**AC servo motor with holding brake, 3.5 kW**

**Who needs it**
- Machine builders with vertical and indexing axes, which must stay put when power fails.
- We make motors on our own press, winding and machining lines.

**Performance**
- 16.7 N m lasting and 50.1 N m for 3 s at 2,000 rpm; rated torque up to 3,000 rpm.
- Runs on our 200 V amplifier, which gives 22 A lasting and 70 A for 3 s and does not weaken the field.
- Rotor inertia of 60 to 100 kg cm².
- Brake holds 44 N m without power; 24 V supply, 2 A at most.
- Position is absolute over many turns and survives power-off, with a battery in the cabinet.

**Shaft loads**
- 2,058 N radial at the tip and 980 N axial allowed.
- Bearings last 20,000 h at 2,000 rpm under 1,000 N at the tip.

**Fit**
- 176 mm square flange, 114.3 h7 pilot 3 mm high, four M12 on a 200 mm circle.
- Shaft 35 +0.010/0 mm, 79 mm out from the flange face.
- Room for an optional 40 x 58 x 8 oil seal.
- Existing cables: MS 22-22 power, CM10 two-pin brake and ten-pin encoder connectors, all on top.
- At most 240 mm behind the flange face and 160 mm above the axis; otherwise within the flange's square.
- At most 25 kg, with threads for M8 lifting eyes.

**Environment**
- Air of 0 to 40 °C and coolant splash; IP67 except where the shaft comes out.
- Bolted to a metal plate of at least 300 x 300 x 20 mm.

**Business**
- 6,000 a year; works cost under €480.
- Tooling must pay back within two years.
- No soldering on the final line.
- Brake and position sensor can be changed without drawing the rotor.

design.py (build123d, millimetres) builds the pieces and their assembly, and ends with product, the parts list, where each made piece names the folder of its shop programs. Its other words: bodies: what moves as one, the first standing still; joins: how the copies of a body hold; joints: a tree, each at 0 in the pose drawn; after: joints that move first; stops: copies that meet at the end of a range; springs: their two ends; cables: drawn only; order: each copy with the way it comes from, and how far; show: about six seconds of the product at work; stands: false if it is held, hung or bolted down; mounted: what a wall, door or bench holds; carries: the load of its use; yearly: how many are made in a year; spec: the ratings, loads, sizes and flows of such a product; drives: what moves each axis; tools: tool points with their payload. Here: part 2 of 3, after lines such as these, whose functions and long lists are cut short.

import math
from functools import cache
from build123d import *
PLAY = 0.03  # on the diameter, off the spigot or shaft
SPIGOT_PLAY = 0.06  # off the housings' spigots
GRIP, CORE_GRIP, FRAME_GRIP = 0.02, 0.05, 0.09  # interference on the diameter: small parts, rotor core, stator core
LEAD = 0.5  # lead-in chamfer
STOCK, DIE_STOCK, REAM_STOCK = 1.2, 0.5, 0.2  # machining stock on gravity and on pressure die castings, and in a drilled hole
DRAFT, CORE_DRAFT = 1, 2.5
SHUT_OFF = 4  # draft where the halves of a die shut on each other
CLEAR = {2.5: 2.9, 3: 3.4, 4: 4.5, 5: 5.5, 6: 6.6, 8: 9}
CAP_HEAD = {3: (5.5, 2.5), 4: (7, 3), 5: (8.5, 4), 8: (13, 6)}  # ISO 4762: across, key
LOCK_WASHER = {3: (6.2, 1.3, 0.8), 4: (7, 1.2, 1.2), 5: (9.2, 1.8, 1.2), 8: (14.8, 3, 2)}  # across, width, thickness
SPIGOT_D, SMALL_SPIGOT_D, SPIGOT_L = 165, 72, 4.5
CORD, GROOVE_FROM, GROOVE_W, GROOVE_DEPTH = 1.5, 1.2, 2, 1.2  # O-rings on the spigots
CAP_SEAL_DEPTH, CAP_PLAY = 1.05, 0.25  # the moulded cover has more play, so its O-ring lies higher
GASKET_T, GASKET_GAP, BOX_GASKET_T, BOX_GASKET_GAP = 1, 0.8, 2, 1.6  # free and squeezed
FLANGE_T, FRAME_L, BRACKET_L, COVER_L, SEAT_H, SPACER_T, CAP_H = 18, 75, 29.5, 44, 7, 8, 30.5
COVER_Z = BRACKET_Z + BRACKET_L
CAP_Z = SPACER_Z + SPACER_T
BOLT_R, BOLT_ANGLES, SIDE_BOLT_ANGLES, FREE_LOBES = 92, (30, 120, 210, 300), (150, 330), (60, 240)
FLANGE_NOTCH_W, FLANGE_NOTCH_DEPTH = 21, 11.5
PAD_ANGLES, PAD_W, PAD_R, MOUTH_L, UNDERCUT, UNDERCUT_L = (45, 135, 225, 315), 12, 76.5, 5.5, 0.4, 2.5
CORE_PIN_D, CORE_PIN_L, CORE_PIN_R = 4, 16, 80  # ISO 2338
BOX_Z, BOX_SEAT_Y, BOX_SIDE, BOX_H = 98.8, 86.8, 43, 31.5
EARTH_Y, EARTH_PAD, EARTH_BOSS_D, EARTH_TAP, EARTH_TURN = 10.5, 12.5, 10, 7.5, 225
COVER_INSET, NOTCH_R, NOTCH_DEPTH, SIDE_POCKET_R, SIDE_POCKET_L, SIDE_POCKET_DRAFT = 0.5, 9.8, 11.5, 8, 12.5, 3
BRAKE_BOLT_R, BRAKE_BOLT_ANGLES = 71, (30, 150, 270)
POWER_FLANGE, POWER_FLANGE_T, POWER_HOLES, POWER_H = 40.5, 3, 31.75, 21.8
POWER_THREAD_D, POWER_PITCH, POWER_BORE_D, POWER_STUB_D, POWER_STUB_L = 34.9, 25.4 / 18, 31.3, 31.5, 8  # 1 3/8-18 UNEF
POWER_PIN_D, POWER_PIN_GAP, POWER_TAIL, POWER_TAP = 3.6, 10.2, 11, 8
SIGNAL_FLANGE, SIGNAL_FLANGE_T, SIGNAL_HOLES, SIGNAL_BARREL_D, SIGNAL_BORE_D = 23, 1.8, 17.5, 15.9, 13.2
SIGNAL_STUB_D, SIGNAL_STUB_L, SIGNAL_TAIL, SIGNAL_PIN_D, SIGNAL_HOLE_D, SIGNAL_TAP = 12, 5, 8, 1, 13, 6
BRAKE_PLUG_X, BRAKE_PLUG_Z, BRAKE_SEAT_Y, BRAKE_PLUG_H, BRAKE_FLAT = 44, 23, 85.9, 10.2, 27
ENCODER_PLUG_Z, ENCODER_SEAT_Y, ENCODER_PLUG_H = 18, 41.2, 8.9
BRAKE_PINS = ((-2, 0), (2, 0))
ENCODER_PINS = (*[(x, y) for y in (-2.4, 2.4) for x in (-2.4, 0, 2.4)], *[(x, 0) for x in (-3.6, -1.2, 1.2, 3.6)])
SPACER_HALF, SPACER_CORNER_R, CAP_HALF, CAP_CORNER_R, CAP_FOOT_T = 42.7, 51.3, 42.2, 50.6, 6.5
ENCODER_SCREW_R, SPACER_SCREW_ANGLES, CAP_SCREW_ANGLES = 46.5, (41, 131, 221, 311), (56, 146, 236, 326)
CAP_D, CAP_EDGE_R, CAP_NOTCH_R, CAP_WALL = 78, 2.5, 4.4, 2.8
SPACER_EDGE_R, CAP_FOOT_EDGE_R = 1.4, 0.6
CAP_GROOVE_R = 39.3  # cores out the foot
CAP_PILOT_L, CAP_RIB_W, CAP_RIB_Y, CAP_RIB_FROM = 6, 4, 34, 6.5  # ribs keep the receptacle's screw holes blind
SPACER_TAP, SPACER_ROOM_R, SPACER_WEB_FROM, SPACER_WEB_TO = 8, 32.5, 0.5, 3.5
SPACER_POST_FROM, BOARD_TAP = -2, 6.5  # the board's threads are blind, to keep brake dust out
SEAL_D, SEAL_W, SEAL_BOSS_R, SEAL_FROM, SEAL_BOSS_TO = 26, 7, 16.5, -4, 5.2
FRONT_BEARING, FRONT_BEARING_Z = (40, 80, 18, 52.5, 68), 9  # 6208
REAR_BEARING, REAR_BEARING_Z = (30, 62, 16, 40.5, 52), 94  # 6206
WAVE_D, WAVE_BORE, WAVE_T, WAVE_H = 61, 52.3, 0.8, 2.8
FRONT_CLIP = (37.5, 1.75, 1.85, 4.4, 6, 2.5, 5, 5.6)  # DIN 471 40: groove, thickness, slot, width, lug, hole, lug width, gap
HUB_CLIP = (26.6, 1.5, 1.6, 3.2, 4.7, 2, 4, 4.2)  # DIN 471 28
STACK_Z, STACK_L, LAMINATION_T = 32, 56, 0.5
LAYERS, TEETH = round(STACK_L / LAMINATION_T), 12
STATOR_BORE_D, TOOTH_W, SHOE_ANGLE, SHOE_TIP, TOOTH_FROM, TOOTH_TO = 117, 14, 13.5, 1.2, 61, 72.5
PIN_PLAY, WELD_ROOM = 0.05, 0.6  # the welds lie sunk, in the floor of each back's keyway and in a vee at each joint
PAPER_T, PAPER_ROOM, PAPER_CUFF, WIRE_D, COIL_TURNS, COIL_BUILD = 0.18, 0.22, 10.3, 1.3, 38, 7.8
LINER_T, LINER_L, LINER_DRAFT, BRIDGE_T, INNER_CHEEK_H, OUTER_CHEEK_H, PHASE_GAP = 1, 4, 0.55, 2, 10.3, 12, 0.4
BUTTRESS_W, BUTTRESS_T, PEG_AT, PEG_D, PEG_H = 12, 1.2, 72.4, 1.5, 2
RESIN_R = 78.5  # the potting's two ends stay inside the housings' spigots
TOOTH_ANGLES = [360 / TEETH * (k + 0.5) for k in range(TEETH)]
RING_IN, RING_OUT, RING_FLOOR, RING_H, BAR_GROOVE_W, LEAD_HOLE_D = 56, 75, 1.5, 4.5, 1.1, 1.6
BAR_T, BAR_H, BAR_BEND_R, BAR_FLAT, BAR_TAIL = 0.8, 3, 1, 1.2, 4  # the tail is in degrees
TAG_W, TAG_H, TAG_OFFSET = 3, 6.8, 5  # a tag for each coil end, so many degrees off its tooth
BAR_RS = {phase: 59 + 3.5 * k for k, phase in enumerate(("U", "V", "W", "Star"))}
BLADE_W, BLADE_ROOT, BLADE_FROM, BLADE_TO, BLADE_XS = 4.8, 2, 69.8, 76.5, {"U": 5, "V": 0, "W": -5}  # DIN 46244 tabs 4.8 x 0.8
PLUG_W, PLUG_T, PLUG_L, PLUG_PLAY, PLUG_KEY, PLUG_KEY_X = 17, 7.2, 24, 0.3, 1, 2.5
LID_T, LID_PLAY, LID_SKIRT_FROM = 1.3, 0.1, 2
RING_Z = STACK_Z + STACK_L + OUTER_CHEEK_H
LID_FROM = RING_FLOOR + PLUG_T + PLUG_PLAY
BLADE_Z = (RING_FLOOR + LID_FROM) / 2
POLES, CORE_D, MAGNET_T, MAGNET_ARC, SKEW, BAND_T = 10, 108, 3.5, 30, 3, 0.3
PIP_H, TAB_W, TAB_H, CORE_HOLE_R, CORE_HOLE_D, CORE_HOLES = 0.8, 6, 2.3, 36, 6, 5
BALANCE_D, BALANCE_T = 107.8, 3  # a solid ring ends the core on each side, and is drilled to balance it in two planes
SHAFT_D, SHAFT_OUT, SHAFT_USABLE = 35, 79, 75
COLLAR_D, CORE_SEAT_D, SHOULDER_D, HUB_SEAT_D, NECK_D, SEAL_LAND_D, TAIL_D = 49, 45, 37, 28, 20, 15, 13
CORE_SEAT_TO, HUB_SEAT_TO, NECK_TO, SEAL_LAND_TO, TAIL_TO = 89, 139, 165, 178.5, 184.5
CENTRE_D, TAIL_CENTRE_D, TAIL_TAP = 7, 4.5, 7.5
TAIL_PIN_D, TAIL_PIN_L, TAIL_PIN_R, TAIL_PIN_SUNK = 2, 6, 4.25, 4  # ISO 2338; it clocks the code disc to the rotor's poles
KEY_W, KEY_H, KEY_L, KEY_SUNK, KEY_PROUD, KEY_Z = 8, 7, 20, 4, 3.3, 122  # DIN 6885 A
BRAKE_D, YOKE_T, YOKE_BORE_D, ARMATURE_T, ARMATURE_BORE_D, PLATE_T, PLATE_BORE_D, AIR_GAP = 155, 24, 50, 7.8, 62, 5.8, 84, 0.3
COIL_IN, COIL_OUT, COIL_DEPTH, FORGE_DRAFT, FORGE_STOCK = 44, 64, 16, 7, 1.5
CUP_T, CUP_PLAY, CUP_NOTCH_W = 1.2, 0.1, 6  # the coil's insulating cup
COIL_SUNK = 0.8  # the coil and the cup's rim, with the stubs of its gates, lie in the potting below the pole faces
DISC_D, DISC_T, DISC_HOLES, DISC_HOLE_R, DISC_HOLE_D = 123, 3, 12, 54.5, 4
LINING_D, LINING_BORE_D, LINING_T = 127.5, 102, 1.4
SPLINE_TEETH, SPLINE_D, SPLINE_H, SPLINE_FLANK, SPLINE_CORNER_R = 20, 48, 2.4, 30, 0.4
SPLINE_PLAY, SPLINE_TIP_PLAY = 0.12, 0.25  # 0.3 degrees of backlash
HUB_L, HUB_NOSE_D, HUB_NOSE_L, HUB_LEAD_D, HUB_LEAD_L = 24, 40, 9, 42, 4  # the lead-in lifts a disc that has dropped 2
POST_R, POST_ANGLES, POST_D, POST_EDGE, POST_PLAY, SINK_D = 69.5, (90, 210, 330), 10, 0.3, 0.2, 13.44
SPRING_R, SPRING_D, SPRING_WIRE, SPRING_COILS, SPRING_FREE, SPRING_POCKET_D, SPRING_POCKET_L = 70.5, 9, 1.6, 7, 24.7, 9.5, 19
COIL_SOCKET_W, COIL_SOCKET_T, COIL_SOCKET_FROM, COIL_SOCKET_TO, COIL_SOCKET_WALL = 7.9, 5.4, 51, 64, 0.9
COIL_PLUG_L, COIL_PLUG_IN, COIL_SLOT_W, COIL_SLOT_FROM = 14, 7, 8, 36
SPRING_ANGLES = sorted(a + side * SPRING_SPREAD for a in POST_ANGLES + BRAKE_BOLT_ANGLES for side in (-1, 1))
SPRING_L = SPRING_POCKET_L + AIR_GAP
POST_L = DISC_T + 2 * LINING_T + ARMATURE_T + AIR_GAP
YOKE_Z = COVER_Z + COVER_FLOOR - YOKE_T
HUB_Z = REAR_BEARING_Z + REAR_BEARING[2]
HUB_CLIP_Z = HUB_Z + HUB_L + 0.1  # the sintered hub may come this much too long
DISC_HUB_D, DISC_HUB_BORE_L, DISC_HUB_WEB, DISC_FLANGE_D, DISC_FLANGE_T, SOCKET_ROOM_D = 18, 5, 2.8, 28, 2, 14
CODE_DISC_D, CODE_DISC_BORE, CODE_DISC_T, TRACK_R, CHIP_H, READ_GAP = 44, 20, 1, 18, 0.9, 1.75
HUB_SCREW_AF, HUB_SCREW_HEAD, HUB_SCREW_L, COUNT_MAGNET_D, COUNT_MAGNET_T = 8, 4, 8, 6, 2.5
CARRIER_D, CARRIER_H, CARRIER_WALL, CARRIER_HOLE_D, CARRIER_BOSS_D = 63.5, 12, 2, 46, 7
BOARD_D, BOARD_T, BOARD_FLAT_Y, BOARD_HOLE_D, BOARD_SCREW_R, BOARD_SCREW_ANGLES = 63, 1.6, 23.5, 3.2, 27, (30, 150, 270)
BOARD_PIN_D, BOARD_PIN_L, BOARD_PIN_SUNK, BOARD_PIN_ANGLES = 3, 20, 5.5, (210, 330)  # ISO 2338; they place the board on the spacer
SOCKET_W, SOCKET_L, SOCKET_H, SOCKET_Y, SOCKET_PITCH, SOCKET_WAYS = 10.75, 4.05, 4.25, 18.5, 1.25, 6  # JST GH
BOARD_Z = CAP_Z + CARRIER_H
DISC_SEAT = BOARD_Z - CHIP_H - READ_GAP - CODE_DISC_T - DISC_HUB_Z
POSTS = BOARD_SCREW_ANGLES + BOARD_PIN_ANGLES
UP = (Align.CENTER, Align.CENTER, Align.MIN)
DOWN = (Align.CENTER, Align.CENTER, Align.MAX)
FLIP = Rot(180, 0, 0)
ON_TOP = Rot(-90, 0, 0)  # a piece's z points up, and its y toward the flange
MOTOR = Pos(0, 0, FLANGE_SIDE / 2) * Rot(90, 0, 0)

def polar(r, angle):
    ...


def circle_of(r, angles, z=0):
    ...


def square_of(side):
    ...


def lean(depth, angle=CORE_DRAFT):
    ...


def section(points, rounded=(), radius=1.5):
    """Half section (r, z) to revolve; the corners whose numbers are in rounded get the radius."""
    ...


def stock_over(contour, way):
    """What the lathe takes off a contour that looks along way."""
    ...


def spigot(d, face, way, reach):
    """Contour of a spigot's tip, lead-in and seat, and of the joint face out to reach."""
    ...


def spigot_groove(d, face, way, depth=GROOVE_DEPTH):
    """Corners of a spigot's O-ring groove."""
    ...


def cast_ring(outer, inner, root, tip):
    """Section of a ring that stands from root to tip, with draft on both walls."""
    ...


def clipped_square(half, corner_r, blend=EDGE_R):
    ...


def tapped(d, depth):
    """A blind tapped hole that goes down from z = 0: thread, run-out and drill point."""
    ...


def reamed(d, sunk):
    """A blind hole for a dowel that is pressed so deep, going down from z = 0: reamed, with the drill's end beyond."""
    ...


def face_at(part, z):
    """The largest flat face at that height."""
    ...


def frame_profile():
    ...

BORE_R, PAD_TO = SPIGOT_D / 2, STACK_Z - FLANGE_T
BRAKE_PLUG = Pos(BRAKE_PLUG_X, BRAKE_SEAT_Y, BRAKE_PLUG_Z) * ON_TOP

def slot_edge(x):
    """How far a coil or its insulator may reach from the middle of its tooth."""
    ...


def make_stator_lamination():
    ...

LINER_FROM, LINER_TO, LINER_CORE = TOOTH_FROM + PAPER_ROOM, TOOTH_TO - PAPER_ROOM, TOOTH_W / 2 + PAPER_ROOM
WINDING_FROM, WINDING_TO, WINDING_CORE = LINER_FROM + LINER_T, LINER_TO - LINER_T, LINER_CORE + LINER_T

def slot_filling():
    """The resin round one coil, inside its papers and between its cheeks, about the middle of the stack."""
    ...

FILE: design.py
def make_stator_resin():
    """Cast round a mandrel in the frame. It leads the coils' heat to the iron, and fills the keyways and the room round the pads, so that the core has no play in a hot frame."""
    bore_r, wall_r, front, pads, rear = STATOR_BORE_D / 2, BORE_R - DIE_STOCK - PLAY, STACK_Z - OUTER_CHEEK_H, FLANGE_T + MOUTH_L, STACK_Z + STACK_L
    middle = Plane.XY.offset(STACK_Z + STACK_L / 2)
    with BuildPart() as resin:
        revolve(section([(bore_r, front), (RESIN_R, front), (RESIN_R, pads), (wall_r, pads), (wall_r, STACK_Z), (bore_r, STACK_Z)]), Axis.Z)
        extrude(Plane.XY.offset(pads) * frame_profile(), amount=STACK_Z - pads, mode=Mode.SUBTRACT)
        revolve(section([(bore_r, rear), (RESIN_R, rear), (RESIN_R, RING_Z), (bore_r, RING_Z)]), Axis.Z)
        with BuildSketch(mode=Mode.PRIVATE) as gaps:
            Circle(BORE_R - PLAY)
            Circle(bore_r, mode=Mode.SUBTRACT)
            with PolarLocations(0, TEETH, TOOTH_ANGLES[0]):
                add(face_at(make_stator_lamination(), 0), mode=Mode.SUBTRACT)
        extrude([Pos(0, 0, STACK_Z) * gap for gap in gaps.faces().sort_by(SortBy.AREA)[-2 * TEETH:]], amount=STACK_L, dir=(0, 0, 1))  # slots and keyways
        with Locations(*circle_of(CORE_PIN_R, PAD_ANGLES, pads)):
            Cylinder(CORE_PIN_D / 2, CORE_PIN_L, align=UP, mode=Mode.SUBTRACT)
        with BuildSketch(middle):  # the papers, and the inner cheeks with their buttresses
            RegularPolygon(TOOTH_TO, TEETH, major_radius=False)
            RegularPolygon(TOOTH_FROM, TEETH, major_radius=False, mode=Mode.SUBTRACT)
            with PolarLocations(LINER_FROM, TEETH, TOOTH_ANGLES[0]):
                Rectangle(2 * BUTTRESS_T, BUTTRESS_W)
        extrude(amount=STACK_L / 2 + PAPER_CUFF, both=True, mode=Mode.SUBTRACT)
        with BuildSketch(middle):  # the outer cheeks with their buttresses
            with PolarLocations((LINER_TO + WINDING_TO) / 2, TEETH, TOOTH_ANGLES[0]):
                Rectangle(LINER_T, 2 * slot_edge(WINDING_TO))
            with PolarLocations(LINER_TO + BUTTRESS_T / 2, TEETH, TOOTH_ANGLES[0]):
                Rectangle(BUTTRESS_T, BUTTRESS_W)
        extrude(amount=STACK_L / 2 + OUTER_CHEEK_H, both=True, mode=Mode.SUBTRACT)
        with Locations(middle), PolarLocations(0, TEETH, TOOTH_ANGLES[0]):
            add(slot_filling())
    return resin.part


# Neighbouring coils are in series, in opposite senses, and each pair is wound against the one before; a phase has two pairs in parallel.
PAIRS = [("UVW"[k % 3], TOOTH_ANGLES[2 * k], TOOTH_ANGLES[2 * k + 1]) for k in range(TEETH // 2)]
COIL_ENDS = [(phase, second + TAG_OFFSET) for phase, _, second in PAIRS] + [("Star", first - TAG_OFFSET) for _, first, _ in PAIRS]
# Each bar's tags, anticlockwise from the socket at the top. A coil end comes up beside its tag, where the welding tongs reach both, clear above the ring.
TAGS = {bar: sorted(90 + (a - 90) % 360 for name, a in COIL_ENDS if name == bar) for bar in BAR_RS}
WIRE_BESIDE = (BAR_T + WIRE_D) / 2
SOCKET_HALF = (PLUG_W + PLUG_PLAY) / 2


def bar_arc(bar):
    """The angles between which a bar is rolled; a phase's bar starts where its bend brings the blade to its place."""
    if bar not in BLADE_XS:
        return TAGS[bar][0] - BAR_TAIL, TAGS[bar][-1] + BAR_TAIL
    bend = BAR_BEND_R + BAR_T / 2
    reach = BAR_RS[bar] + bend
    return math.degrees(math.atan2(BAR_FLAT, reach) + math.acos((BLADE_XS[bar] - bend) / math.hypot(reach, BAR_FLAT))), TAGS[bar][-1] + BAR_TAIL


def bar_knee(bar):
    """The y at which a phase's bar has turned outward."""
    start, _ = bar_arc(bar)
    return polar(BAR_RS[bar] + BAR_BEND_R + BAR_T / 2, start)[1] + polar(BAR_FLAT, start - 90)[1]


def bar_plan(bar, width, spare=0):
    """A strip of that width along a bar, with spare degrees at its free ends."""
    r, (start, end) = BAR_RS[bar], bar_arc(bar)
    with BuildSketch() as plan:
        with BuildLine():
            ends = []
            for side in (-width / 2, width / 2):
                if bar in BLADE_XS:
                    arc = CenterArc((0, 0), r + side, end + spare, start - end - spare)
                    flat = PolarLine(arc @ 1, BAR_FLAT, start - 90)
                    bend = JernArc(flat @ 1, flat % 1, BAR_BEND_R + BAR_T / 2 - side, 180 - start)
                    ends.append((arc @ 0, Line(bend @ 1, (BLADE_XS[bar] - side, BLADE_FROM)) @ 1))
                else:
                    arc = CenterArc((0, 0), r + side, start - spare, end - start + 2 * spare)
                    ends.append((arc @ 0, arc @ 1))
            for inner, outer in zip(*ends):
                Line(inner, outer)
        make_face()
    return plan.sketch


def blade_outline():
    """A blade and its root, as (y, z), with a lead-in at the tip."""
    low, high, root = BLADE_Z - BLADE_W / 2, BLADE_Z + BLADE_W / 2, BLADE_FROM - BLADE_ROOT
    return [(root, RING_FLOOR), (BLADE_FROM, RING_FLOOR), (BLADE_FROM, low), (BLADE_TO - BAR_T, low), (BLADE_TO, low + BAR_T), (BLADE_TO, high - BAR_T), (BLADE_TO - BAR_T, high), (root, high)]


def bus_bar(bar):
    with BuildPart() as strip:
        extrude(Plane.XY.offset(RING_FLOOR) * bar_plan(bar, BAR_T), amount=TAG_H, dir=(0, 0, 1))
        with BuildSketch(Plane.XY.offset(RING_FLOOR + BAR_H)):  # only the tags keep the full height
            Circle(RING_OUT)
            with Locations(*[Rot(0, 0, angle) * Pos(BAR_RS[bar], 0) for angle in TAGS[bar]]):
                Rectangle(2 * BAR_T, TAG_W, mode=Mode.SUBTRACT)
        extrude(amount=TAG_H, mode=Mode.SUBTRACT)
        if bar in BLADE_XS:
            with BuildSketch(Plane.YZ.offset(BLADE_XS[bar])):
                Polygon(*blade_outline(), align=None)
            extrude(amount=BAR_T / 2, both=True)
    return strip.part


def make_u_bar():
    return bus_bar("U")


def make_v_bar():
    return bus_bar("V")


def make_w_bar():
    return bus_bar("W")


def make_star_bar():
    return bus_bar("Star")


def socket_plan(half, start, end):
    with BuildSketch() as plan:
        with Locations((0, (start + end) / 2)):
            Rectangle(2 * half, end - start)
    return plan.sketch


def make_connection_ring():
    with BuildPart() as ring:
        revolve(cast_ring(RING_OUT - lean(RING_H), RING_IN, 0, RING_H), Axis.Z)
        extrude(socket_plan(SOCKET_HALF + LID_T, BLADE_FROM, BLADE_TO), amount=LID_FROM, taper=DRAFT)  # the socket's floor and sides
        extrude(Plane.XY.offset(RING_FLOOR) * socket_plan(SOCKET_HALF - lean(LID_FROM - RING_FLOOR, DRAFT) / 2, BLADE_FROM, BLADE_TO + 1), amount=LID_FROM, taper=-DRAFT, mode=Mode.SUBTRACT)
        with BuildSketch(Plane.XY.offset(RING_FLOOR)):  # key
            with Locations((PLUG_KEY_X, (BLADE_FROM + BLADE_TO) / 2)):
                Rectangle(PLUG_KEY, BLADE_TO - BLADE_FROM - 2 * LEAD)
        extrude(amount=PLUG_KEY)
        for bar in BAR_RS:
            extrude(Plane.XY.offset(RING_FLOOR) * bar_plan(bar, BAR_GROOVE_W, 1), amount=RING_H - RING_FLOOR, dir=(0, 0, 1), mode=Mode.SUBTRACT)
        with Locations(*[polar(BAR_RS[bar] + WIRE_BESIDE, a) for bar, a in COIL_ENDS]):
            Hole(LEAD_HOLE_D / 2)
        with Locations(*circle_of(PEG_AT, TOOTH_ANGLES)):
            Hole(PEG_D / 2 + LID_PLAY)
    return ring.part


def lid_notch():
    """The lid's way round the socket."""
    with BuildPart() as notch:
        extrude(Plane.XY.offset(LID_FROM) * socket_plan(SOCKET_HALF + LID_T + LID_PLAY, BLADE_FROM, BLADE_TO + 1), amount=-LID_FROM, taper=-SHUT_OFF)
    return notch.part


def make_ring_lid():
    """Its inner wall stands on the ring, its outer one goes round it, and its roof closes the socket."""
    top, skirt = LID_FROM + LID_T, RING_OUT + LID_PLAY
    with BuildPart() as lid:
        revolve(section([(RING_IN, RING_H), (RING_IN + LID_T, RING_H), (RING_IN + LID_T + lean(LID_FROM - RING_H, DRAFT), LID_FROM), (skirt - lean(LID_FROM - LID_SKIRT_FROM, DRAFT), LID_FROM), (skirt, LID_SKIRT_FROM),
                         (skirt + LID_T, LID_SKIRT_FROM), (skirt + LID_T - lean(top - LID_SKIRT_FROM, DRAFT), top), (RING_IN + lean(top - RING_H, DRAFT), top)], (2, 3), 0.5), Axis.Z)
        add(lid_notch(), mode=Mode.SUBTRACT)
    return lid.part


def make_power_plug():
    """Its three locking receptacles grip the blades; it is drawn about the connection ring's origin."""
    with BuildPart() as plug:
        with Locations((0, BLADE_FROM + PLUG_L / 2, BLADE_Z)):
            Box(PLUG_W, PLUG_L, PLUG_T)
        chamfer(plug.faces().sort_by(Axis.Y)[0].edges(), LEAD)
        with Locations(*[(x, BLADE_FROM, BLADE_Z) for x in BLADE_XS.values()]):
            Box(BAR_T - GRIP, 2 * (BLADE_TO + 1 - BLADE_FROM), BLADE_W - GRIP, mode=Mode.SUBTRACT)
        with Locations((PLUG_KEY_X, BLADE_FROM, RING_FLOOR)):  # keyway
            Box(PLUG_KEY + PLUG_PLAY, 2 * PLUG_L, PLUG_KEY + PLUG_PLAY, align=UP, mode=Mode.SUBTRACT)
    return plug.part


# ---------------------------------------------------------------- rotor

SHAFT_STEPS = [  # diameter, from, to
    (SHAFT_D, -SHAFT_OUT, SHAFT_USABLE - SHAFT_OUT),
    (FRONT_BEARING[0] + GRIP / 2, SHAFT_USABLE - SHAFT_OUT, FRONT_BEARING_Z + FRONT_BEARING[2]),
    (COLLAR_D, FRONT_BEARING_Z + FRONT_BEARING[2], STACK_Z),
    (CORE_SEAT_D + CORE_GRIP, STACK_Z, CORE_SEAT_TO),
    (SHOULDER_D, CORE_SEAT_TO, REAR_BEARING_Z),
    (REAR_BEARING[0] + GRIP / 2, REAR_BEARING_Z, HUB_Z - 0.5),
    (HUB_SEAT_D - GRIP, HUB_Z - 0.5, HUB_SEAT_TO),
    (NECK_D, HUB_SEAT_TO, NECK_TO),
    (SEAL_LAND_D, NECK_TO, SEAL_LAND_TO),
    (TAIL_D - GRIP, SEAL_LAND_TO, TAIL_TO),
]
CLIP_GROOVES = [(FRONT_CLIP[0], FRONT_BEARING_Z - FRONT_CLIP[2], FRONT_BEARING_Z), (HUB_CLIP[0], HUB_CLIP_Z, HUB_CLIP_Z + HUB_CLIP[2])]
TAB_FLOOR, KEY_FLOOR = CORE_SEAT_D / 2 - TAB_H - 0.2, HUB_SEAT_D / 2 - KEY_SUNK


def shaft_contour(stock=lambda d: 0):
    """The shaft from its tip to its tail, with a lead-in on each step."""
    points = []
    for d, start, end in SHAFT_STEPS:
        r, lead = d / 2 + stock(d), LEAD + stock(d)
        points += [(r - lead, start), (r, start + lead)] if start < STACK_Z else [(r, start)]
        points += [(r, end - lead), (r - lead, end)] if end >= STACK_Z else [(r, end)]
    return points


def make_shaft():
    with BuildPart() as shaft:
        revolve(section([(0, CENTRE_D / 2 - SHAFT_OUT), (CENTRE_D / 2, -SHAFT_OUT), *shaft_contour(), (TAIL_CENTRE_D / 2, TAIL_TO), (0, TAIL_TO - TAIL_CENTRE_D / 2)]), Axis.Z)
        for d, start, end in CLIP_GROOVES:
            revolve(section([(d / 2, start), (d / 2, end), (COLLAR_D / 2, end), (COLLAR_D / 2, start)]), Axis.Z, mode=Mode.SUBTRACT)
        with BuildSketch(Plane.YZ.offset(KEY_FLOOR)):  # keyway for the brake hub
            with Locations((0, KEY_Z)):
                SlotOverall(KEY_L, KEY_W, rotation=90)
        extrude(amount=KEY_H, mode=Mode.SUBTRACT)
        with BuildSketch(Plane.YZ.offset(TAB_FLOOR)):  # keyway that lines up the laminations
            SlotCenterPoint((0, (STACK_Z + CORE_SEAT_TO) / 2), (0, STACK_Z), TAB_W)
        extrude(amount=KEY_H, mode=Mode.SUBTRACT)
        with Locations((0, 0, TAIL_TO)):
            add(tapped(3, TAIL_TAP), mode=Mode.SUBTRACT)
        with Locations((TAIL_PIN_R, 0, TAIL_TO)):
            add(reamed(TAIL_PIN_D, TAIL_PIN_SUNK), mode=Mode.SUBTRACT)
    return shaft.part


PIP_W = lean(CORE_D / 2, 360 / POLES - MAGNET_ARC) - 0.2


def make_rotor_lamination():
    with BuildPart() as lamination:
        with BuildSketch():
            Circle(CORE_D / 2)
            with PolarLocations(CORE_D / 2, POLES, 180 / POLES + SKEW / 2):  # pips that place the magnets; the front row's sheets are turned over
                Rectangle(2 * PIP_H, PIP_W)
            Circle(CORE_SEAT_D / 2, mode=Mode.SUBTRACT)
            with Locations((CORE_SEAT_D / 2, 0)):
                Rectangle(2 * TAB_H, TAB_W - 0.1)
            with PolarLocations(CORE_HOLE_R, CORE_HOLES):
                Circle(CORE_HOLE_D / 2, mode=Mode.SUBTRACT)
        extrude(amount=LAMINATION_T)
    return lamination.part


def make_magnet():
    inner = (CORE_D + PLAY) / 2
    with BuildPart() as magnet:
        revolve(section([(inner, 0), (CORE_D / 2 + MAGNET_T, 0), (CORE_D / 2 + MAGNET_T, STACK_L / 2), (inner, STACK_L / 2)]), Axis.Z, MAGNET_ARC)
    return magnet.part


def plain_ring(outer_d, bore_d, length):
    with BuildPart() as ring:
        Cylinder(outer_d / 2, length, align=UP)
        Hole(bore_d / 2)
    return ring.part


def make_magnet_band():
    return plain_ring(CORE_D + 2 * (MAGNET_T + BAND_T), CORE_D + 2 * MAGNET_T + PLAY, STACK_L)


def make_balance_ring():
    return plain_ring(BALANCE_D, CORE_SEAT_D, BALANCE_T)


# ---------------------------------------------------------------- brake

YOKE_R, YOKE_RELIEF_R, YOKE_PILOT_Z = BRAKE_D / 2 - SPIGOT_PLAY, BRAKE_D / 2 - 0.25, 13  # only the rear of the rim is a pilot


COIL_SOCKET_Z = COVER_Z + BRAKE_PLUG_Z - YOKE_Z
COIL_SLOT_DEPTH = COIL_SOCKET_Z + COIL_SOCKET_T / 2
CUP_LEAN = lean(COIL_DEPTH, 0.6)
WINDING_IN, WINDING_OUT, WINDING_FLOOR = COIL_IN + CUP_PLAY + CUP_LEAN + CUP_T, COIL_OUT - CUP_PLAY - CUP_LEAN - CUP_T, COIL_DEPTH - CUP_T


def coil_slot(start):
    """The way of the coil's leads and socket, from start out to the rim, in line with the brake receptacle."""
    with BuildSketch() as slot:
        SlotCenterPoint((BRAKE_PLUG_X, YOKE_R), (BRAKE_PLUG_X, start + COIL_SLOT_W / 2), COIL_SLOT_W)
    return slot.sketch

def make_brake_yoke():
    r, rim, bore = YOKE_R, YOKE_RELIEF_R, YOKE_BORE_D / 2
    with BuildPart() as yoke:
        revolve(section([(bore, 0), (rim - LEAD, 0), (rim, LEAD), (rim, YOKE_PILOT_Z - 1), (r, YOKE_PILOT_Z), (r, YOKE_T - 1), (r - 1, YOKE_T), (bore, YOKE_T)]), Axis.Z)
        revolve(section([(COIL_IN, 0), (COIL_IN, COIL_DEPTH), (COIL_OUT, COIL_DEPTH), (COIL_OUT, 0)]), Axis.Z, mode=Mode.SUBTRACT)  # the coil's groove
        extrude(coil_slot(COIL_SLOT_FROM), amount=COIL_SLOT_DEPTH, mode=Mode.SUBTRACT)
        with Locations(*circle_of(SPRING_R, SPRING_ANGLES)):
            Cylinder(SPRING_POCKET_D / 2, SPRING_POCKET_L, align=UP, mode=Mode.SUBTRACT)
        with Locations(*circle_of(BRAKE_BOLT_R, BRAKE_BOLT_ANGLES)):
            Hole(8 / 2)
        with Locations(*circle_of(POST_R, POST_ANGLES)):
            Hole(6 / 2)
    return yoke.part


def cup_notch():
    """Lets the coil's leads out through the cup's outer wall."""
    with BuildPart() as notch:
        with BuildSketch():
            with Locations((BRAKE_PLUG_X, COIL_SOCKET_FROM)):
                Rectangle(CUP_NOTCH_W, 2 * (COIL_SOCKET_FROM - COIL_SLOT_FROM))
        extrude(amount=COIL_SOCKET_Z + 1, taper=SHUT_OFF)
    return notch.part


def make_coil_cup():
    """Keeps the coil off the yoke on three sides."""
    inner, outer = COIL_IN + CUP_PLAY, COIL_OUT - CUP_PLAY
    with BuildPart() as cup:
        revolve(section([(inner, COIL_SUNK), (inner + CUP_LEAN, COIL_DEPTH), (outer - CUP_LEAN, COIL_DEPTH), (outer, COIL_SUNK), (WINDING_OUT + CUP_LEAN, COIL_SUNK),
                         (WINDING_OUT, WINDING_FLOOR), (WINDING_IN, WINDING_FLOOR), (WINDING_IN - CUP_LEAN, COIL_SUNK)], (1, 2, 5, 6), 0.6), Axis.Z)
        add(cup_notch(), mode=Mode.SUBTRACT)
    return cup.part


def make_brake_coil():
    """635 turns of 0.53 mm bonded wire, 16.8 ohm; it lies in its cup under a skin of potting."""
    inner, outer = WINDING_IN + PLAY, WINDING_OUT - PLAY
    with BuildPart() as coil:
        revolve(section([(inner, COIL_SUNK), (inner, WINDING_FLOOR), (outer, WINDING_FLOOR), (outer, COIL_SUNK)], (1, 2), 1), Axis.Z)
    return coil.part


def coil_plug_body(grip):
    """The plug's outline, with one corner cut off as its key."""
    with BuildPart() as body:
        with BuildSketch() as outline:
            Rectangle(COIL_SOCKET_W - 2 * COIL_SOCKET_WALL + grip, COIL_SOCKET_T - 2 * COIL_SOCKET_WALL + grip)
            chamfer(outline.vertices().group_by(Axis.X)[-1].sort_by(Axis.Y)[-1], 1)
        extrude(amount=COIL_PLUG_L)
    return body.part


def make_coil_socket():
    """The plug's end stands on z = 0."""
    with BuildPart() as socket:
        with Locations((0, 0, COIL_PLUG_IN)):
            Box(COIL_SOCKET_W, COIL_SOCKET_T, COIL_SOCKET_TO - COIL_SOCKET_FROM, align=DOWN)
        add(coil_plug_body(0), mode=Mode.SUBTRACT)
    return socket.part


def make_coil_plug():
    with BuildPart() as plug:
        add(coil_plug_body(GRIP))
        chamfer(plug.faces().sort_by(Axis.Z)[0].edges(), 0.3)
    return plug.part


def make_armature():
    with BuildPart() as armature:
        with BuildSketch():
            Circle(BRAKE_D / 2)
            Circle(ARMATURE_BORE_D / 2, mode=Mode.SUBTRACT)
            with PolarLocations(POST_R + POST_D / 2, len(POST_ANGLES), POST_ANGLES[0]):  # notches that slide on the posts
                SlotCenterToCenter(POST_D, POST_D + POST_PLAY, mode=Mode.SUBTRACT)
        extrude(amount=ARMATURE_T)
    return armature.part


def make_fixed_plate():
    with BuildPart() as plate:
        add(plain_ring(BRAKE_D, PLATE_BORE_D, PLATE_T))
        with Locations(*[p * FLIP for p in circle_of(POST_R, POST_ANGLES)]):
            CounterSinkHole(CLEAR[6] / 2, SINK_D / 2, counter_sink_angle=90)
    return plate.part


def make_brake_post():
    with BuildPart() as post:
        add(plain_ring(POST_D, CLEAR[6], POST_L))
        chamfer(post.edges().filter_by(GeomType.CIRCLE).group_by(SortBy.RADIUS)[-1], POST_EDGE)
    return post.part


def make_brake_spring():
    return plain_ring(SPRING_D, SPRING_D - 2 * SPRING_WIRE, SPRING_L)


def spline(play=0.0, tip_play=0.0):
    """The hub's straight-flanked teeth, or with play the disc's hole."""
    r, half = SPLINE_D / 2, (math.pi * SPLINE_D / SPLINE_TEETH / 2 + play) / 2
    low, high = -SPLINE_H / 2 - 0.3, SPLINE_H / 2 + tip_play
    flank = [(r + h, half - lean(h, SPLINE_FLANK)) for h in (low, high)]
    with BuildSketch() as sketch:
        Circle(r - SPLINE_H / 2 + tip_play)
        with PolarLocations(0, SPLINE_TEETH):
            Polygon(*[(x, -y) for x, y in flank], *flank[::-1], align=None)
        fillet(sketch.vertices(), SPLINE_CORNER_R)
    return sketch.sketch


def make_brake_disc():
    with BuildPart() as disc:
        with BuildSketch():
            Circle(DISC_D / 2)
            add(spline(SPLINE_PLAY, SPLINE_TIP_PLAY), mode=Mode.SUBTRACT)
            with PolarLocations(DISC_HOLE_R, DISC_HOLES):  # the lining keys into these
                Circle(DISC_HOLE_D / 2, mode=Mode.SUBTRACT)
        extrude(amount=DISC_T)
    return disc.part


def lining_ring(stock=0.0):
    """The lining with the disc's room filled, and stock on its two faces."""
    r, half, middle = LINING_D / 2, DISC_T / 2 + LINING_T + stock, DISC_T / 2
    with BuildPart() as ring:
        revolve(section([(LINING_BORE_D / 2, middle - half), (r - lean(half), middle - half), (r, middle), (r - lean(half), middle + half), (LINING_BORE_D / 2, middle + half)]), Axis.Z)
    return ring.part


def make_lining():
    """Moulded round the disc's rim and through its holes, then finished across both faces, so that one size of it enters the brake's gap."""
    with BuildPart() as lining:
        add(lining_ring())
        add(make_brake_disc(), mode=Mode.SUBTRACT)
    return lining.part


def hub_bore(stock=0):
    with BuildSketch() as sketch:
        Circle(HUB_SEAT_D / 2 - stock)
        Rectangle(HUB_SEAT_D / 2 + KEY_PROUD - stock, KEY_W + GRIP - 2 * stock, align=(Align.MIN, Align.CENTER))
    return sketch.sketch


HUB_LEAD_IN = [(HUB_LEAD_D / 2, HUB_L), (SPLINE_D / 2 + SPLINE_H, HUB_L - HUB_LEAD_L)]


def make_brake_hub():
    with BuildPart() as hub:
        Cylinder(HUB_NOSE_D / 2, HUB_NOSE_L, align=UP)
        extrude(Plane.XY.offset(HUB_NOSE_L) * spline(), amount=HUB_L - HUB_NOSE_L)
        revolve(stock_over(HUB_LEAD_IN, 1), Axis.Z, mode=Mode.SUBTRACT)
        extrude(hub_bore(), amount=HUB_L, mode=Mode.SUBTRACT)
    return hub.part


# ---------------------------------------------------------------- encoder

SPACER_FRONT = spigot(SMALL_SPIGOT_D, 0, -1, SPACER_CORNER_R + 1)
SPACER_REAR = spigot(SMALL_SPIGOT_D, SPACER_T, 1, SPACER_CORNER_R + 1)
SEAL_SEAT = [(SEAL_D / 2 + LEAD, SEAL_FROM), (SEAL_D / 2, SEAL_FROM + LEAD), (SEAL_D / 2, SEAL_FROM + SEAL_W + 0.3), (SEAL_LAND_D / 2, SEAL_FROM + SEAL_W + 0.3)]


@cache
def spacer_casting():
    front, rear, seal_r, seal_floor = -SPIGOT_L - DIE_STOCK, SPACER_T + SPIGOT_L + DIE_STOCK, SEAL_D / 2 - 0.25, SEAL_FROM + SEAL_W
    with BuildPart() as casting:
        extrude(Plane.XY.offset(-DIE_STOCK) * clipped_square(SPACER_HALF, SPACER_CORNER_R), amount=SPACER_T + 2 * DIE_STOCK, taper=1.6)
        fillet(casting.faces().sort_by(Axis.Z)[-1].edges(), SPACER_EDGE_R)
        revolve(cast_ring(SMALL_SPIGOT_D / 2 + DIE_STOCK, SPACER_ROOM_R - 1, -DIE_STOCK, front), Axis.Z)
        revolve(cast_ring(SMALL_SPIGOT_D / 2 + DIE_STOCK, SPACER_ROOM_R - 1, SPACER_T + DIE_STOCK, rear), Axis.Z)
        for tip, web in ((front, SPACER_WEB_FROM), (rear, SPACER_WEB_TO)):
            revolve(section([(0, tip), (SPACER_ROOM_R, tip), (SPACER_ROOM_R - DIE_STOCK, web), (0, web)], (2,), 1), Axis.Z, mode=Mode.SUBTRACT)
        revolve(cast_ring(SEAL_BOSS_R, SEAL_LAND_D / 2, SPACER_WEB_FROM, SEAL_FROM), Axis.Z)
        revolve(cast_ring(SEAL_BOSS_R, SEAL_LAND_D / 2, SPACER_WEB_TO, SEAL_BOSS_TO), Axis.Z)
        revolve(section([(0, SEAL_FROM), (seal_r, SEAL_FROM), (seal_r - DIE_STOCK, seal_floor), (SEAL_LAND_D / 2 + 1.2, seal_floor), (SEAL_LAND_D / 2 + 1, SEAL_BOSS_TO), (0, SEAL_BOSS_TO)]), Axis.Z, mode=Mode.SUBTRACT)
        with Locations(*circle_of(BOARD_SCREW_R, POSTS, SPACER_WEB_TO)):  # posts for the carrier
            Cone(4, 3.6, SPACER_T - SPACER_WEB_TO, align=UP)
        with Locations(*circle_of(BOARD_SCREW_R, POSTS, SPACER_WEB_FROM)):
            Cone(3.2, 3.5, SPACER_WEB_FROM - SPACER_POST_FROM, align=DOWN)
    return casting.part


def make_encoder_spacer():
    with BuildPart() as spacer:
        add(spacer_casting())
        for contour, face, way, depth in ((SPACER_FRONT, 0, -1, GROOVE_DEPTH), (SPACER_REAR, SPACER_T, 1, CAP_SEAL_DEPTH)):
            revolve(stock_over(contour, way), Axis.Z, mode=Mode.SUBTRACT)
            revolve(section(spigot_groove(SMALL_SPIGOT_D, face, way, depth)), Axis.Z, mode=Mode.SUBTRACT)
        revolve(stock_over(SEAL_SEAT, -1), Axis.Z, mode=Mode.SUBTRACT)
        with Locations(*circle_of(ENCODER_SCREW_R, SPACER_SCREW_ANGLES)):
            Hole(CLEAR[4] / 2)
        with Locations(*circle_of(ENCODER_SCREW_R, CAP_SCREW_ANGLES)):
            Hole(3 / 2)
        with Locations(*circle_of(BOARD_SCREW_R, BOARD_SCREW_ANGLES, SPACER_T)):
            add(tapped(3, BOARD_TAP), mode=Mode.SUBTRACT)
        with Locations(*circle_of(BOARD_SCREW_R, BOARD_PIN_ANGLES, SPACER_T)):
            add(reamed(BOARD_PIN_D, BOARD_PIN_SUNK), mode=Mode.SUBTRACT)
    return spacer.part


ENCODER_PLUG = Pos(0, ENCODER_SEAT_Y, ENCODER_PLUG_Z) * ON_TOP
CAP_BORE_R = (SMALL_SPIGOT_D + CAP_PLAY) / 2


def cap_room():
    floor = CAP_H - CAP_WALL
    with BuildPart() as room:
        revolve(section([(0, 0), (CAP_BORE_R + LEAD, 0), (CAP_BORE_R, LEAD), (CAP_BORE_R - lean(floor, 0.6), floor), (0, floor)], (3,)), Axis.Z)
        with BuildSketch(Plane.XY.offset(floor)):
            with Locations(*[(side * SIGNAL_HOLES / 2, CAP_RIB_Y) for side in (-1, 1)]):
                Rectangle(CAP_RIB_W, CAP_RIB_W, align=(Align.CENTER, Align.MIN))
        extrude(amount=CAP_RIB_FROM - floor, taper=0.6, mode=Mode.SUBTRACT)
    return room.part


def plug_holes():
    """The encoder receptacle's hole and its four screw holes, which a side core forms."""
    with BuildPart() as holes:
        with Locations(ENCODER_PLUG):
            Cone(SIGNAL_HOLE_D / 2 - 0.15, SIGNAL_HOLE_D / 2, 9, align=DOWN)
            with Locations(*square_of(SIGNAL_HOLES)):
                Cone(1, 1.1, CAP_PILOT_L, align=DOWN)
    return holes.part


def make_encoder_cover():
    with BuildPart() as cap:
        extrude(clipped_square(CAP_HALF, CAP_CORNER_R), amount=CAP_FOOT_T, taper=1.5)
        fillet(cap.faces().sort_by(Axis.Z)[-1].edges(), CAP_FOOT_EDGE_R)
        with BuildSketch(Plane.XY.offset(CAP_FOOT_T)):  # notches that clear the spacer's screws
            with PolarLocations(ENCODER_SCREW_R + CAP_NOTCH_R, 4, SPACER_SCREW_ANGLES[0]):
                SlotCenterToCenter(2 * CAP_NOTCH_R, 2 * CAP_NOTCH_R)
        extrude(amount=-CAP_FOOT_T, taper=1.5, mode=Mode.SUBTRACT)
        with BuildSketch(Plane.XY.offset(CAP_FOOT_T)) as cup:  # the cup, with the pad for its receptacle
            Circle(CAP_D / 2)
            Rectangle(SIGNAL_FLANGE + 1, ENCODER_SEAT_Y + 0.65, align=(Align.CENTER, Align.MIN))
            fillet([v for v in cup.vertices() if CAP_D / 4 < v.Y < CAP_D / 2], 2.5)
        extrude(amount=CAP_H - CAP_FOOT_T, taper=1.5)
        fillet(cap.faces().sort_by(Axis.Z)[-1].edges().sort_by(Axis.Y)[:-1], CAP_EDGE_R)
        with Locations(ENCODER_PLUG * Pos(0, ENCODER_PLUG_Z - CAP_FOOT_T)):
            Box(CAP_D, CAP_H, 1, align=(Align.CENTER, Align.MAX, Align.MIN), mode=Mode.SUBTRACT)
        add(cap_room(), mode=Mode.SUBTRACT)
        revolve(section([(CAP_GROOVE_R - 1.1, 0), (CAP_GROOVE_R + 1.1, 0), (CAP_GROOVE_R + 0.9, CAP_FOOT_T - CAP_WALL), (CAP_GROOVE_R - 0.9, CAP_FOOT_T - CAP_WALL)], (2, 3), 0.6), Axis.Z, mode=Mode.SUBTRACT)
        add(plug_holes(), mode=Mode.SUBTRACT)
        with Locations(*circle_of(ENCODER_SCREW_R, CAP_SCREW_ANGLES)):
            Cone(CLEAR[3] / 2 + 0.1, CLEAR[3] / 2, CAP_FOOT_T, align=UP, mode=Mode.SUBTRACT)
    return cap.part


DISC_HUB_L, DISC_SPIGOT_R, SCREW_SEAT = DISC_SEAT + CODE_DISC_T, CODE_DISC_BORE / 2 - PLAY, DISC_HUB_BORE_L + DISC_HUB_WEB
DISC_HUB_OUTSIDE = [(DISC_HUB_D / 2 - 0.3, 0), (DISC_HUB_D / 2, 0.3), (DISC_HUB_D / 2, DISC_SEAT - DISC_FLANGE_T), (DISC_FLANGE_D / 2, DISC_SEAT - DISC_FLANGE_T), (DISC_FLANGE_D / 2, DISC_SEAT),
                    (DISC_SPIGOT_R, DISC_SEAT), (DISC_SPIGOT_R, DISC_HUB_L - 0.3), (DISC_SPIGOT_R - 0.3, DISC_HUB_L)]
DISC_HUB_BORE = [(TAIL_D / 2 + 0.3, 0), (TAIL_D / 2, 0.3), (TAIL_D / 2, DISC_HUB_BORE_L), (CLEAR[3] / 2, DISC_HUB_BORE_L)]
SCREW_RECESS = [(SOCKET_ROOM_D / 2 + 0.3, DISC_HUB_L), (SOCKET_ROOM_D / 2, DISC_HUB_L - 0.3), (SOCKET_ROOM_D / 2, SCREW_SEAT), (CLEAR[3] / 2, SCREW_SEAT)]


def make_disc_hub():
    with BuildPart() as hub:
        revolve(section([*DISC_HUB_OUTSIDE, *SCREW_RECESS, *DISC_HUB_BORE[::-1]]), Axis.Z)
        with Locations((TAIL_PIN_R, 0)):
            Hole((TAIL_PIN_D + PIN_PLAY) / 2)
    return hub.part


def make_code_disc():
    return plain_ring(CODE_DISC_D, CODE_DISC_BORE, CODE_DISC_T)


MAGNET_SEAT_D, HUB_SCREW_THREAD = COUNT_MAGNET_D + 0.1, HUB_SCREW_L - 2


def make_hub_screw():
    """An M3 screw of non-magnetic steel, with the count magnet's seat in its head."""
    with BuildPart() as screw:
        with BuildSketch():
            RegularPolygon(HUB_SCREW_AF / 2, 6, major_radius=False)
        extrude(amount=HUB_SCREW_HEAD)
        revolve(section([*shank(3, HUB_SCREW_L), (3 / 2, 0), (0, 0)]), Axis.Z)
        with Locations((0, 0, HUB_SCREW_HEAD)):
            Cylinder(MAGNET_SEAT_D / 2, COUNT_MAGNET_T, align=DOWN, mode=Mode.SUBTRACT)
    return screw.part


def make_count_magnet():
    with BuildPart() as magnet:
        Cylinder(COUNT_MAGNET_D / 2, COUNT_MAGNET_T, align=DOWN)
        chamfer(magnet.edges().filter_by(GeomType.CIRCLE), 0.2)
    return magnet.part


def make_sensor_carrier():
    r, deck = CARRIER_D / 2, CARRIER_H - CARRIER_WALL
    with BuildPart() as carrier:
        revolve(section([(r, 0), (r - lean(CARRIER_H, DRAFT), CARRIER_H), (CARRIER_HOLE_D / 2, CARRIER_H), (CARRIER_HOLE_D / 2 + 0.1, deck), (r - CARRIER_WALL - 0.1, deck), (r - CARRIER_WALL + 0.1, 0)], (4,), 1), Axis.Z)
        with Locations(*circle_of(BOARD_SCREW_R, POSTS)):
            Cone(CARRIER_BOSS_D / 2, CARRIER_BOSS_D / 2 + lean(deck, DRAFT), deck, align=UP)
        for angles, d in ((BOARD_SCREW_ANGLES, CLEAR[3]), (BOARD_PIN_ANGLES, BOARD_PIN_D + 0.2)):
            with Locations(*circle_of(BOARD_SCREW_R, angles)):
                Cone(d / 2 + 0.15, d / 2, CARRIER_H, align=UP, mode=Mode.SUBTRACT)
    return carrier.part


def make_encoder_board():
    with BuildPart() as board:
        with BuildSketch():
            Circle(BOARD_D / 2)
            split(bisect_by=Plane.XZ.offset(-BOARD_FLAT_Y))
            for angles, d in ((BOARD_SCREW_ANGLES, BOARD_HOLE_D), (BOARD_PIN_ANGLES, BOARD_PIN_D + 2 * PIN_PLAY)):
                with Locations(*circle_of(BOARD_SCREW_R, angles)):
                    Circle(d / 2, mode=Mode.SUBTRACT)
        extrude(amount=BOARD_T)
    return board.part


def make_board_socket():
    with BuildPart() as socket:
        Box(SOCKET_W, SOCKET_L, SOCKET_H, align=UP)
        with Locations((0, 1, SOCKET_H / 2)):
            Box(SOCKET_W - 2, SOCKET_L, SOCKET_H - 1.5, mode=Mode.SUBTRACT)
        with Locations((2, 0, SOCKET_H - 1.15)):  # key
            Box(0.6, SOCKET_L, 0.8, align=UP)
    return socket.part


def make_board_plug():
    with BuildPart() as plug:
        with Locations((0, 1 - SOCKET_L / 2, SOCKET_H / 2)):
            Box(SOCKET_W - 2 + 2 * GRIP, 5.7, SOCKET_H - 1.5 + GRIP, align=(Align.CENTER, Align.MIN, Align.CENTER))
        with Locations((2, 0, SOCKET_H - 1.2)):  # keyway
            Box(0.7, 4 * SOCKET_L, 1, align=UP, mode=Mode.SUBTRACT)
    return plug.part


# ---------------------------------------------------------------- receptacles


def threaded_barrel(d, pitch, start, turns):
    """Section of the grooves that a receptacle's coupling thread shows."""
    crests = [start + k * pitch for k in range(turns + 1)]
    flanks = [p for z in crests[:-1] for p in ((d / 2, z + 0.1 * pitch), (d / 2 - 0.55 * pitch, z + pitch / 2), (d / 2, z + 0.9 * pitch))]
    return section([*flanks, (d / 2 + 1, crests[-1]), (d / 2 + 1, crests[0])])


def receptacle_flange(side, holes, hole_d, bore_d=0):
    with BuildSketch() as sketch:
        RectangleRounded(side, side, (side - holes) / 2 - 0.5)
        with Locations(*square_of(holes)):
            Circle(hole_d / 2, mode=Mode.SUBTRACT)
        if bore_d:
            Circle(bore_d / 2, mode=Mode.SUBTRACT)
    return sketch.sketch


def make_power_shell():
    r = POWER_THREAD_D / 2
    with BuildPart() as shell:
        extrude(receptacle_flange(POWER_FLANGE, POWER_HOLES, CLEAR[3]), amount=POWER_FLANGE_T)
        revolve(section([(0, -POWER_STUB_L), (POWER_STUB_D / 2, -POWER_STUB_L), (POWER_STUB_D / 2, 0), (r, 0), (r, POWER_H - 3), (r - 0.8, POWER_H - 2.2), (r - 0.8, POWER_H), (0, POWER_H)]), Axis.Z)
        revolve(threaded_barrel(POWER_THREAD_D, POWER_PITCH, POWER_FLANGE_T + 1.5, 10), Axis.Z, mode=Mode.SUBTRACT)
        with Locations((0, 0, POWER_FLANGE_T)):
            Cylinder(POWER_BORE_D / 2, POWER_H, align=UP, mode=Mode.SUBTRACT)
        Hole(POWER_BORE_D / 2 - 1.5)
        with Locations((0, POWER_BORE_D / 2 - 0.5, POWER_FLANGE_T)):  # key
            Box(2, 2, POWER_H - POWER_FLANGE_T - 1, align=UP)
    return shell.part


def pin_insert(d, start, end, pins, pin_d):
    with BuildPart() as insert:
        with Locations((0, 0, start)):
            Cylinder((d + GRIP) / 2, end - start, align=UP)
        with Locations(*pins):
            Hole((pin_d - GRIP) / 2)
    return insert.part


def contact_pin(d, start, end):
    with BuildPart() as pin:
        revolve(section([(0, start), (d / 2, start), (d / 2, end), (0, end)], (2,), 0.45 * d), Axis.Z)
    return pin.part


def make_power_insert():
    return pin_insert(POWER_BORE_D - 3, -POWER_STUB_L, POWER_FLANGE_T + 2, square_of(POWER_PIN_GAP), POWER_PIN_D)


def make_power_pin():
    return contact_pin(POWER_PIN_D, -POWER_TAIL, POWER_H - 1.5)


def make_power_gasket():
    with BuildPart() as gasket:
        extrude(receptacle_flange(POWER_FLANGE, POWER_HOLES, CLEAR[3], POWER_STUB_D + 0.5), amount=GASKET_T)
    return gasket.part


def signal_shell(height):
    with BuildPart() as shell:
        extrude(receptacle_flange(SIGNAL_FLANGE, SIGNAL_HOLES, CLEAR[2.5]), amount=SIGNAL_FLANGE_T)
        Cylinder(SIGNAL_BARREL_D / 2, height, align=UP)
        Cylinder(SIGNAL_STUB_D / 2, SIGNAL_STUB_L, align=DOWN)
        revolve(threaded_barrel(SIGNAL_BARREL_D, 0.8, height - 4.4, 5), Axis.Z, mode=Mode.SUBTRACT)
        with Locations((0, 0, 1)):
            Cylinder(SIGNAL_BORE_D / 2, height, align=UP, mode=Mode.SUBTRACT)
        Hole(SIGNAL_STUB_D / 2 - 0.8)
        with PolarLocations(SIGNAL_BARREL_D / 2, 2):  # ways for the plug's latches
            with Locations((0, 0, height - 4.6)):
                Box(1.4, 3, height, align=UP, mode=Mode.SUBTRACT)
        with Locations((0, SIGNAL_BORE_D / 2 - 0.2, 1)):  # key
            Box(1.2, 1.2, height - 1.5, align=UP)
    return shell.part


def make_brake_shell():
    return signal_shell(BRAKE_PLUG_H)


def make_encoder_shell():
    return signal_shell(ENCODER_PLUG_H)


def make_brake_insert():
    return pin_insert(SIGNAL_STUB_D - 1.6, -SIGNAL_STUB_L, 1.5, BRAKE_PINS, 1.6 * SIGNAL_PIN_D)


def make_encoder_insert():
    return pin_insert(SIGNAL_STUB_D - 1.6, -SIGNAL_STUB_L, 1.5, ENCODER_PINS, SIGNAL_PIN_D)


def make_brake_pin():
    return contact_pin(1.6 * SIGNAL_PIN_D, -SIGNAL_TAIL, BRAKE_PLUG_H - 3)


def make_encoder_pin():
    return contact_pin(SIGNAL_PIN_D, -SIGNAL_TAIL, ENCODER_PLUG_H - 2.5)


def make_signal_gasket():
    with BuildPart() as gasket:
        extrude(receptacle_flange(SIGNAL_FLANGE, SIGNAL_HOLES, CLEAR[2.5], SIGNAL_HOLE_D), amount=GASKET_T)
    return gasket.part


# ---------------------------------------------------------------- standard parts


def shank(d, length, tip=0.12):
    end = min(tip * d, 0.6)
    return [(0, -length), (d / 2 - end, -length), (d / 2, end - length)]


def cap_screw(d, length):
    across, key = CAP_HEAD[d]
    with BuildPart() as screw:
        revolve(section([*shank(d, length), (d / 2, 0), (across / 2, 0), (across / 2, 0.9 * d), (across / 2 - 0.1 * d, d), (0, d)]), Axis.Z)
        with BuildSketch(Plane.XY.offset(d)):
            RegularPolygon(key / 2, 6, major_radius=False)
        extrude(amount=-0.55 * d, mode=Mode.SUBTRACT)
    return screw.part


def pan_screw(d, length, across, high):
    with BuildPart() as screw:
        revolve(section([*shank(d, length), (d / 2, 0), (across / 2, 0), (across / 2, high), (0, high)], (5,), 0.55 * high), Axis.Z)
        with BuildSketch(Plane.XY.offset(high)):  # cross recess
            with PolarLocations(0, 2, angular_range=180):
                Rectangle(0.5 * across, 0.13 * across)
        extrude(amount=-0.6 * high, mode=Mode.SUBTRACT)
    return screw.part


def make_plate_screw():
    with BuildPart() as screw:
        revolve(section([*shank(6, 30), (3, 3 - SINK_D / 2), (SINK_D / 2, 0), (0, 0)]), Axis.Z)
        with BuildSketch():
            RegularPolygon(2, 6, major_radius=False)
        extrude(amount=-2.5, mode=Mode.SUBTRACT)
    return screw.part


def dowel(d, length):
    with BuildPart() as pin:
        Cylinder(d / 2, length, align=UP)
        chamfer(pin.edges().filter_by(GeomType.CIRCLE), 0.1 * d)
    return pin.part


def lock_washer(d):
    across, wide, thick = LOCK_WASHER[d]
    with BuildPart() as washer:
        add(plain_ring(across, across - 2 * wide, thick))
        with Locations(Location((across / 2, 0, thick / 2), (30, 0, 0))):  # the slanting split
            Box(across / 2, 0.12 * wide + 0.1, 4 * thick, mode=Mode.SUBTRACT)
    return washer.part


def ball_track(bearing):
    """Pitch radius and ball radius."""
    bore, outside = bearing[:2]
    return (bore + outside) / 4, 0.15 * (outside - bore)


def bearing_inner(bearing):
    bore, _, wide, land, _ = bearing
    pitch, ball = ball_track(bearing)
    with BuildPart() as ring:
        add(plain_ring(land, bore, wide))
        chamfer(ring.edges().filter_by(GeomType.CIRCLE).group_by(SortBy.RADIUS)[0], 1)
        with Locations((0, 0, wide / 2)):
            Torus(pitch, ball + 0.02, mode=Mode.SUBTRACT)
    return ring.part


def bearing_outer(bearing):
    """The outer ring with its two seals and its balls."""
    _, outside, wide, land, rim = bearing
    pitch, ball = ball_track(bearing)
    half = [(rim / 2, 1.7), (land / 2 + 0.03, 1.7), (land / 2 + 0.03, 0.7), (rim / 2, 0.7), (rim / 2, 0), (outside / 2 - 1, 0), (outside / 2, 1)]
    with BuildPart() as ring:
        revolve(section([*half, *[(r, wide - z) for r, z in half[::-1]]]), Axis.Z)
        with Locations((0, 0, wide / 2)):
            Torus(pitch, ball)  # the row of balls
    return ring.part


def make_wave_washer():
    wave = (WAVE_H - WAVE_T) / 2
    rims = [Edge.make_spline([(*polar(d / 2, a), wave + wave * math.cos(math.radians(3 * a))) for a in range(0, 360, 10)], periodic=True) for d in (WAVE_BORE, WAVE_D)]
    with BuildPart() as washer:
        extrude(Face.make_surface_from_curves(*rims), amount=WAVE_T, dir=(0, 0, 1))
    return washer.part


def circlip(clip):
    groove, thick, _, wide, lug, hole, lug_w, gap = clip
    inner, across = groove / 2, (gap + lug_w) / 2
    with BuildPart() as ring:
        with BuildSketch() as flat:
            with Locations((0, 0.2 * wide)):
                Circle(inner + 0.8 * wide)  # off centre: the ring thins toward its lugs
            with Locations((-across, -0.6 * inner), (across, -0.6 * inner)):
                Rectangle(lug_w, inner + lug, align=(Align.CENTER, Align.MAX))
            Circle(inner + lug, mode=Mode.INTERSECT)
            Circle(inner, mode=Mode.SUBTRACT)
            Rectangle(gap, inner + 2 * lug, align=(Align.CENTER, Align.MAX), mode=Mode.SUBTRACT)
            fillet(flat.vertices(), 0.15 * wide)
            down = math.sqrt((inner + lug - hole) ** 2 - across**2)
            with Locations((-across, -down), (across, -down)):
                Circle(hole / 2, mode=Mode.SUBTRACT)
        extrude(amount=thick)
    return ring.part


def make_key():
    with BuildPart() as key:
        with BuildSketch():
            SlotOverall(KEY_L, KEY_W)
        extrude(amount=KEY_H)
        chamfer(key.faces().sort_by(Axis.Z)[0].edges() + key.faces().sort_by(Axis.Z)[-1].edges(), 0.3)
    return key.part


def o_ring(spigot_d):
    with BuildPart() as ring:
        Torus((spigot_d - CORD) / 2, CORD / 2)
    return ring.part


def make_shaft_seal():
    r, room = SEAL_LAND_D / 2, (SEAL_D - SEAL_LAND_D) / 2
    case = [(0.93, 0), (1, 0.1), (1, 0.9), (0.93, 1), (0.76, 1), (0.72, 0.95), (0.72, 0.28)]
    lip = [(0.3, 0.28), (0.25, 0.42), (0.3, 0.56), (0.3, 0.76), (0.36, 0.8), (0.36, 0.88), (0.3, 0.95), (0.23, 0.95), (0, 0.72), (0.205, 0.28), (0.22, 0)]
    with BuildPart() as seal:
        revolve(section([*[(r + a * room, b * SEAL_W) for a, b in case], *[(r + a * SEAL_W, b * SEAL_W) for a, b in lip]]), Axis.Z)
    return seal.part


LUG_T, LUG_BARREL_D, LUG_FROM, LUG_TO = 0.8, 4, 7, 12  # M4 ring terminal


def make_earth_lug():
    with BuildPart() as lug:
        with BuildSketch():
            Circle(8.5 / 2)
            Rectangle(LUG_FROM + 0.6, 0.85 * LUG_BARREL_D, align=(Align.MIN, Align.CENTER))
            Circle(4.3 / 2, mode=Mode.SUBTRACT)
        extrude(amount=LUG_T)
        with BuildSketch(Plane.YZ.offset(LUG_FROM)):
            with Locations((0, LUG_BARREL_D / 2)):
                Circle(LUG_BARREL_D / 2)
                Circle(LUG_BARREL_D / 2 - LUG_T, mode=Mode.SUBTRACT)
        extrude(amount=LUG_TO - LUG_FROM)
    return lug.part


# ---------------------------------------------------------------- places


def at(z):
    return MOTOR * Pos(0, 0, z)


def round_about(r, angles, z, turn=Rot()):
    return [MOTOR * p * turn for p in circle_of(r, angles, z)]


def lifted(places, height):
    return [p * Pos(0, 0, height) for p in places]


def spread(place, points, height=0):
    return [place * Pos(x, y, height) for x, y in points]


def ring_place(face, way):
    return at(face + way * (GROOVE_FROM + GROOVE_W / 2))


BOX_PLACE = MOTOR * Pos(0, BOX_SEAT_Y, BOX_Z) * ON_TOP
POWER_PLACE = BOX_PLACE * Pos(0, 0, BOX_H + GASKET_GAP)
BRAKE_PLACE = at(COVER_Z) * BRAKE_PLUG * Pos(0, 0, GASKET_GAP)
ENCODER_PLACE = at(CAP_Z) * ENCODER_PLUG * Pos(0, 0, GASKET_GAP)
UNDER = Pos(0, 0, -(GASKET_T + GASKET_GAP) / 2)  # a gasket, squeezed between its two faces

LUG_PLACE = BOX_PLACE * Pos(0, EARTH_Y, EARTH_PAD) * Rot(0, 0, EARTH_TURN)
COIL_PLUG_PLACE = at(YOKE_Z) * Pos(BRAKE_PLUG_X, COIL_SOCKET_TO - COIL_PLUG_IN, COIL_SOCKET_Z) * ON_TOP
SOCKET_PLACE = MOTOR * Pos(0, SOCKET_Y, BOARD_Z + BOARD_T)
FLANGE_BOLTS = round_about(BOLT_R, BOLT_ANGLES, FLANGE_NOTCH_DEPTH, FLIP)
SIDE_BOLTS = round_about(BOLT_R, SIDE_BOLT_ANGLES, COVER_Z)
COVER_BOLTS = round_about(BOLT_R, BOLT_ANGLES, COVER_Z + COVER_L - NOTCH_DEPTH)
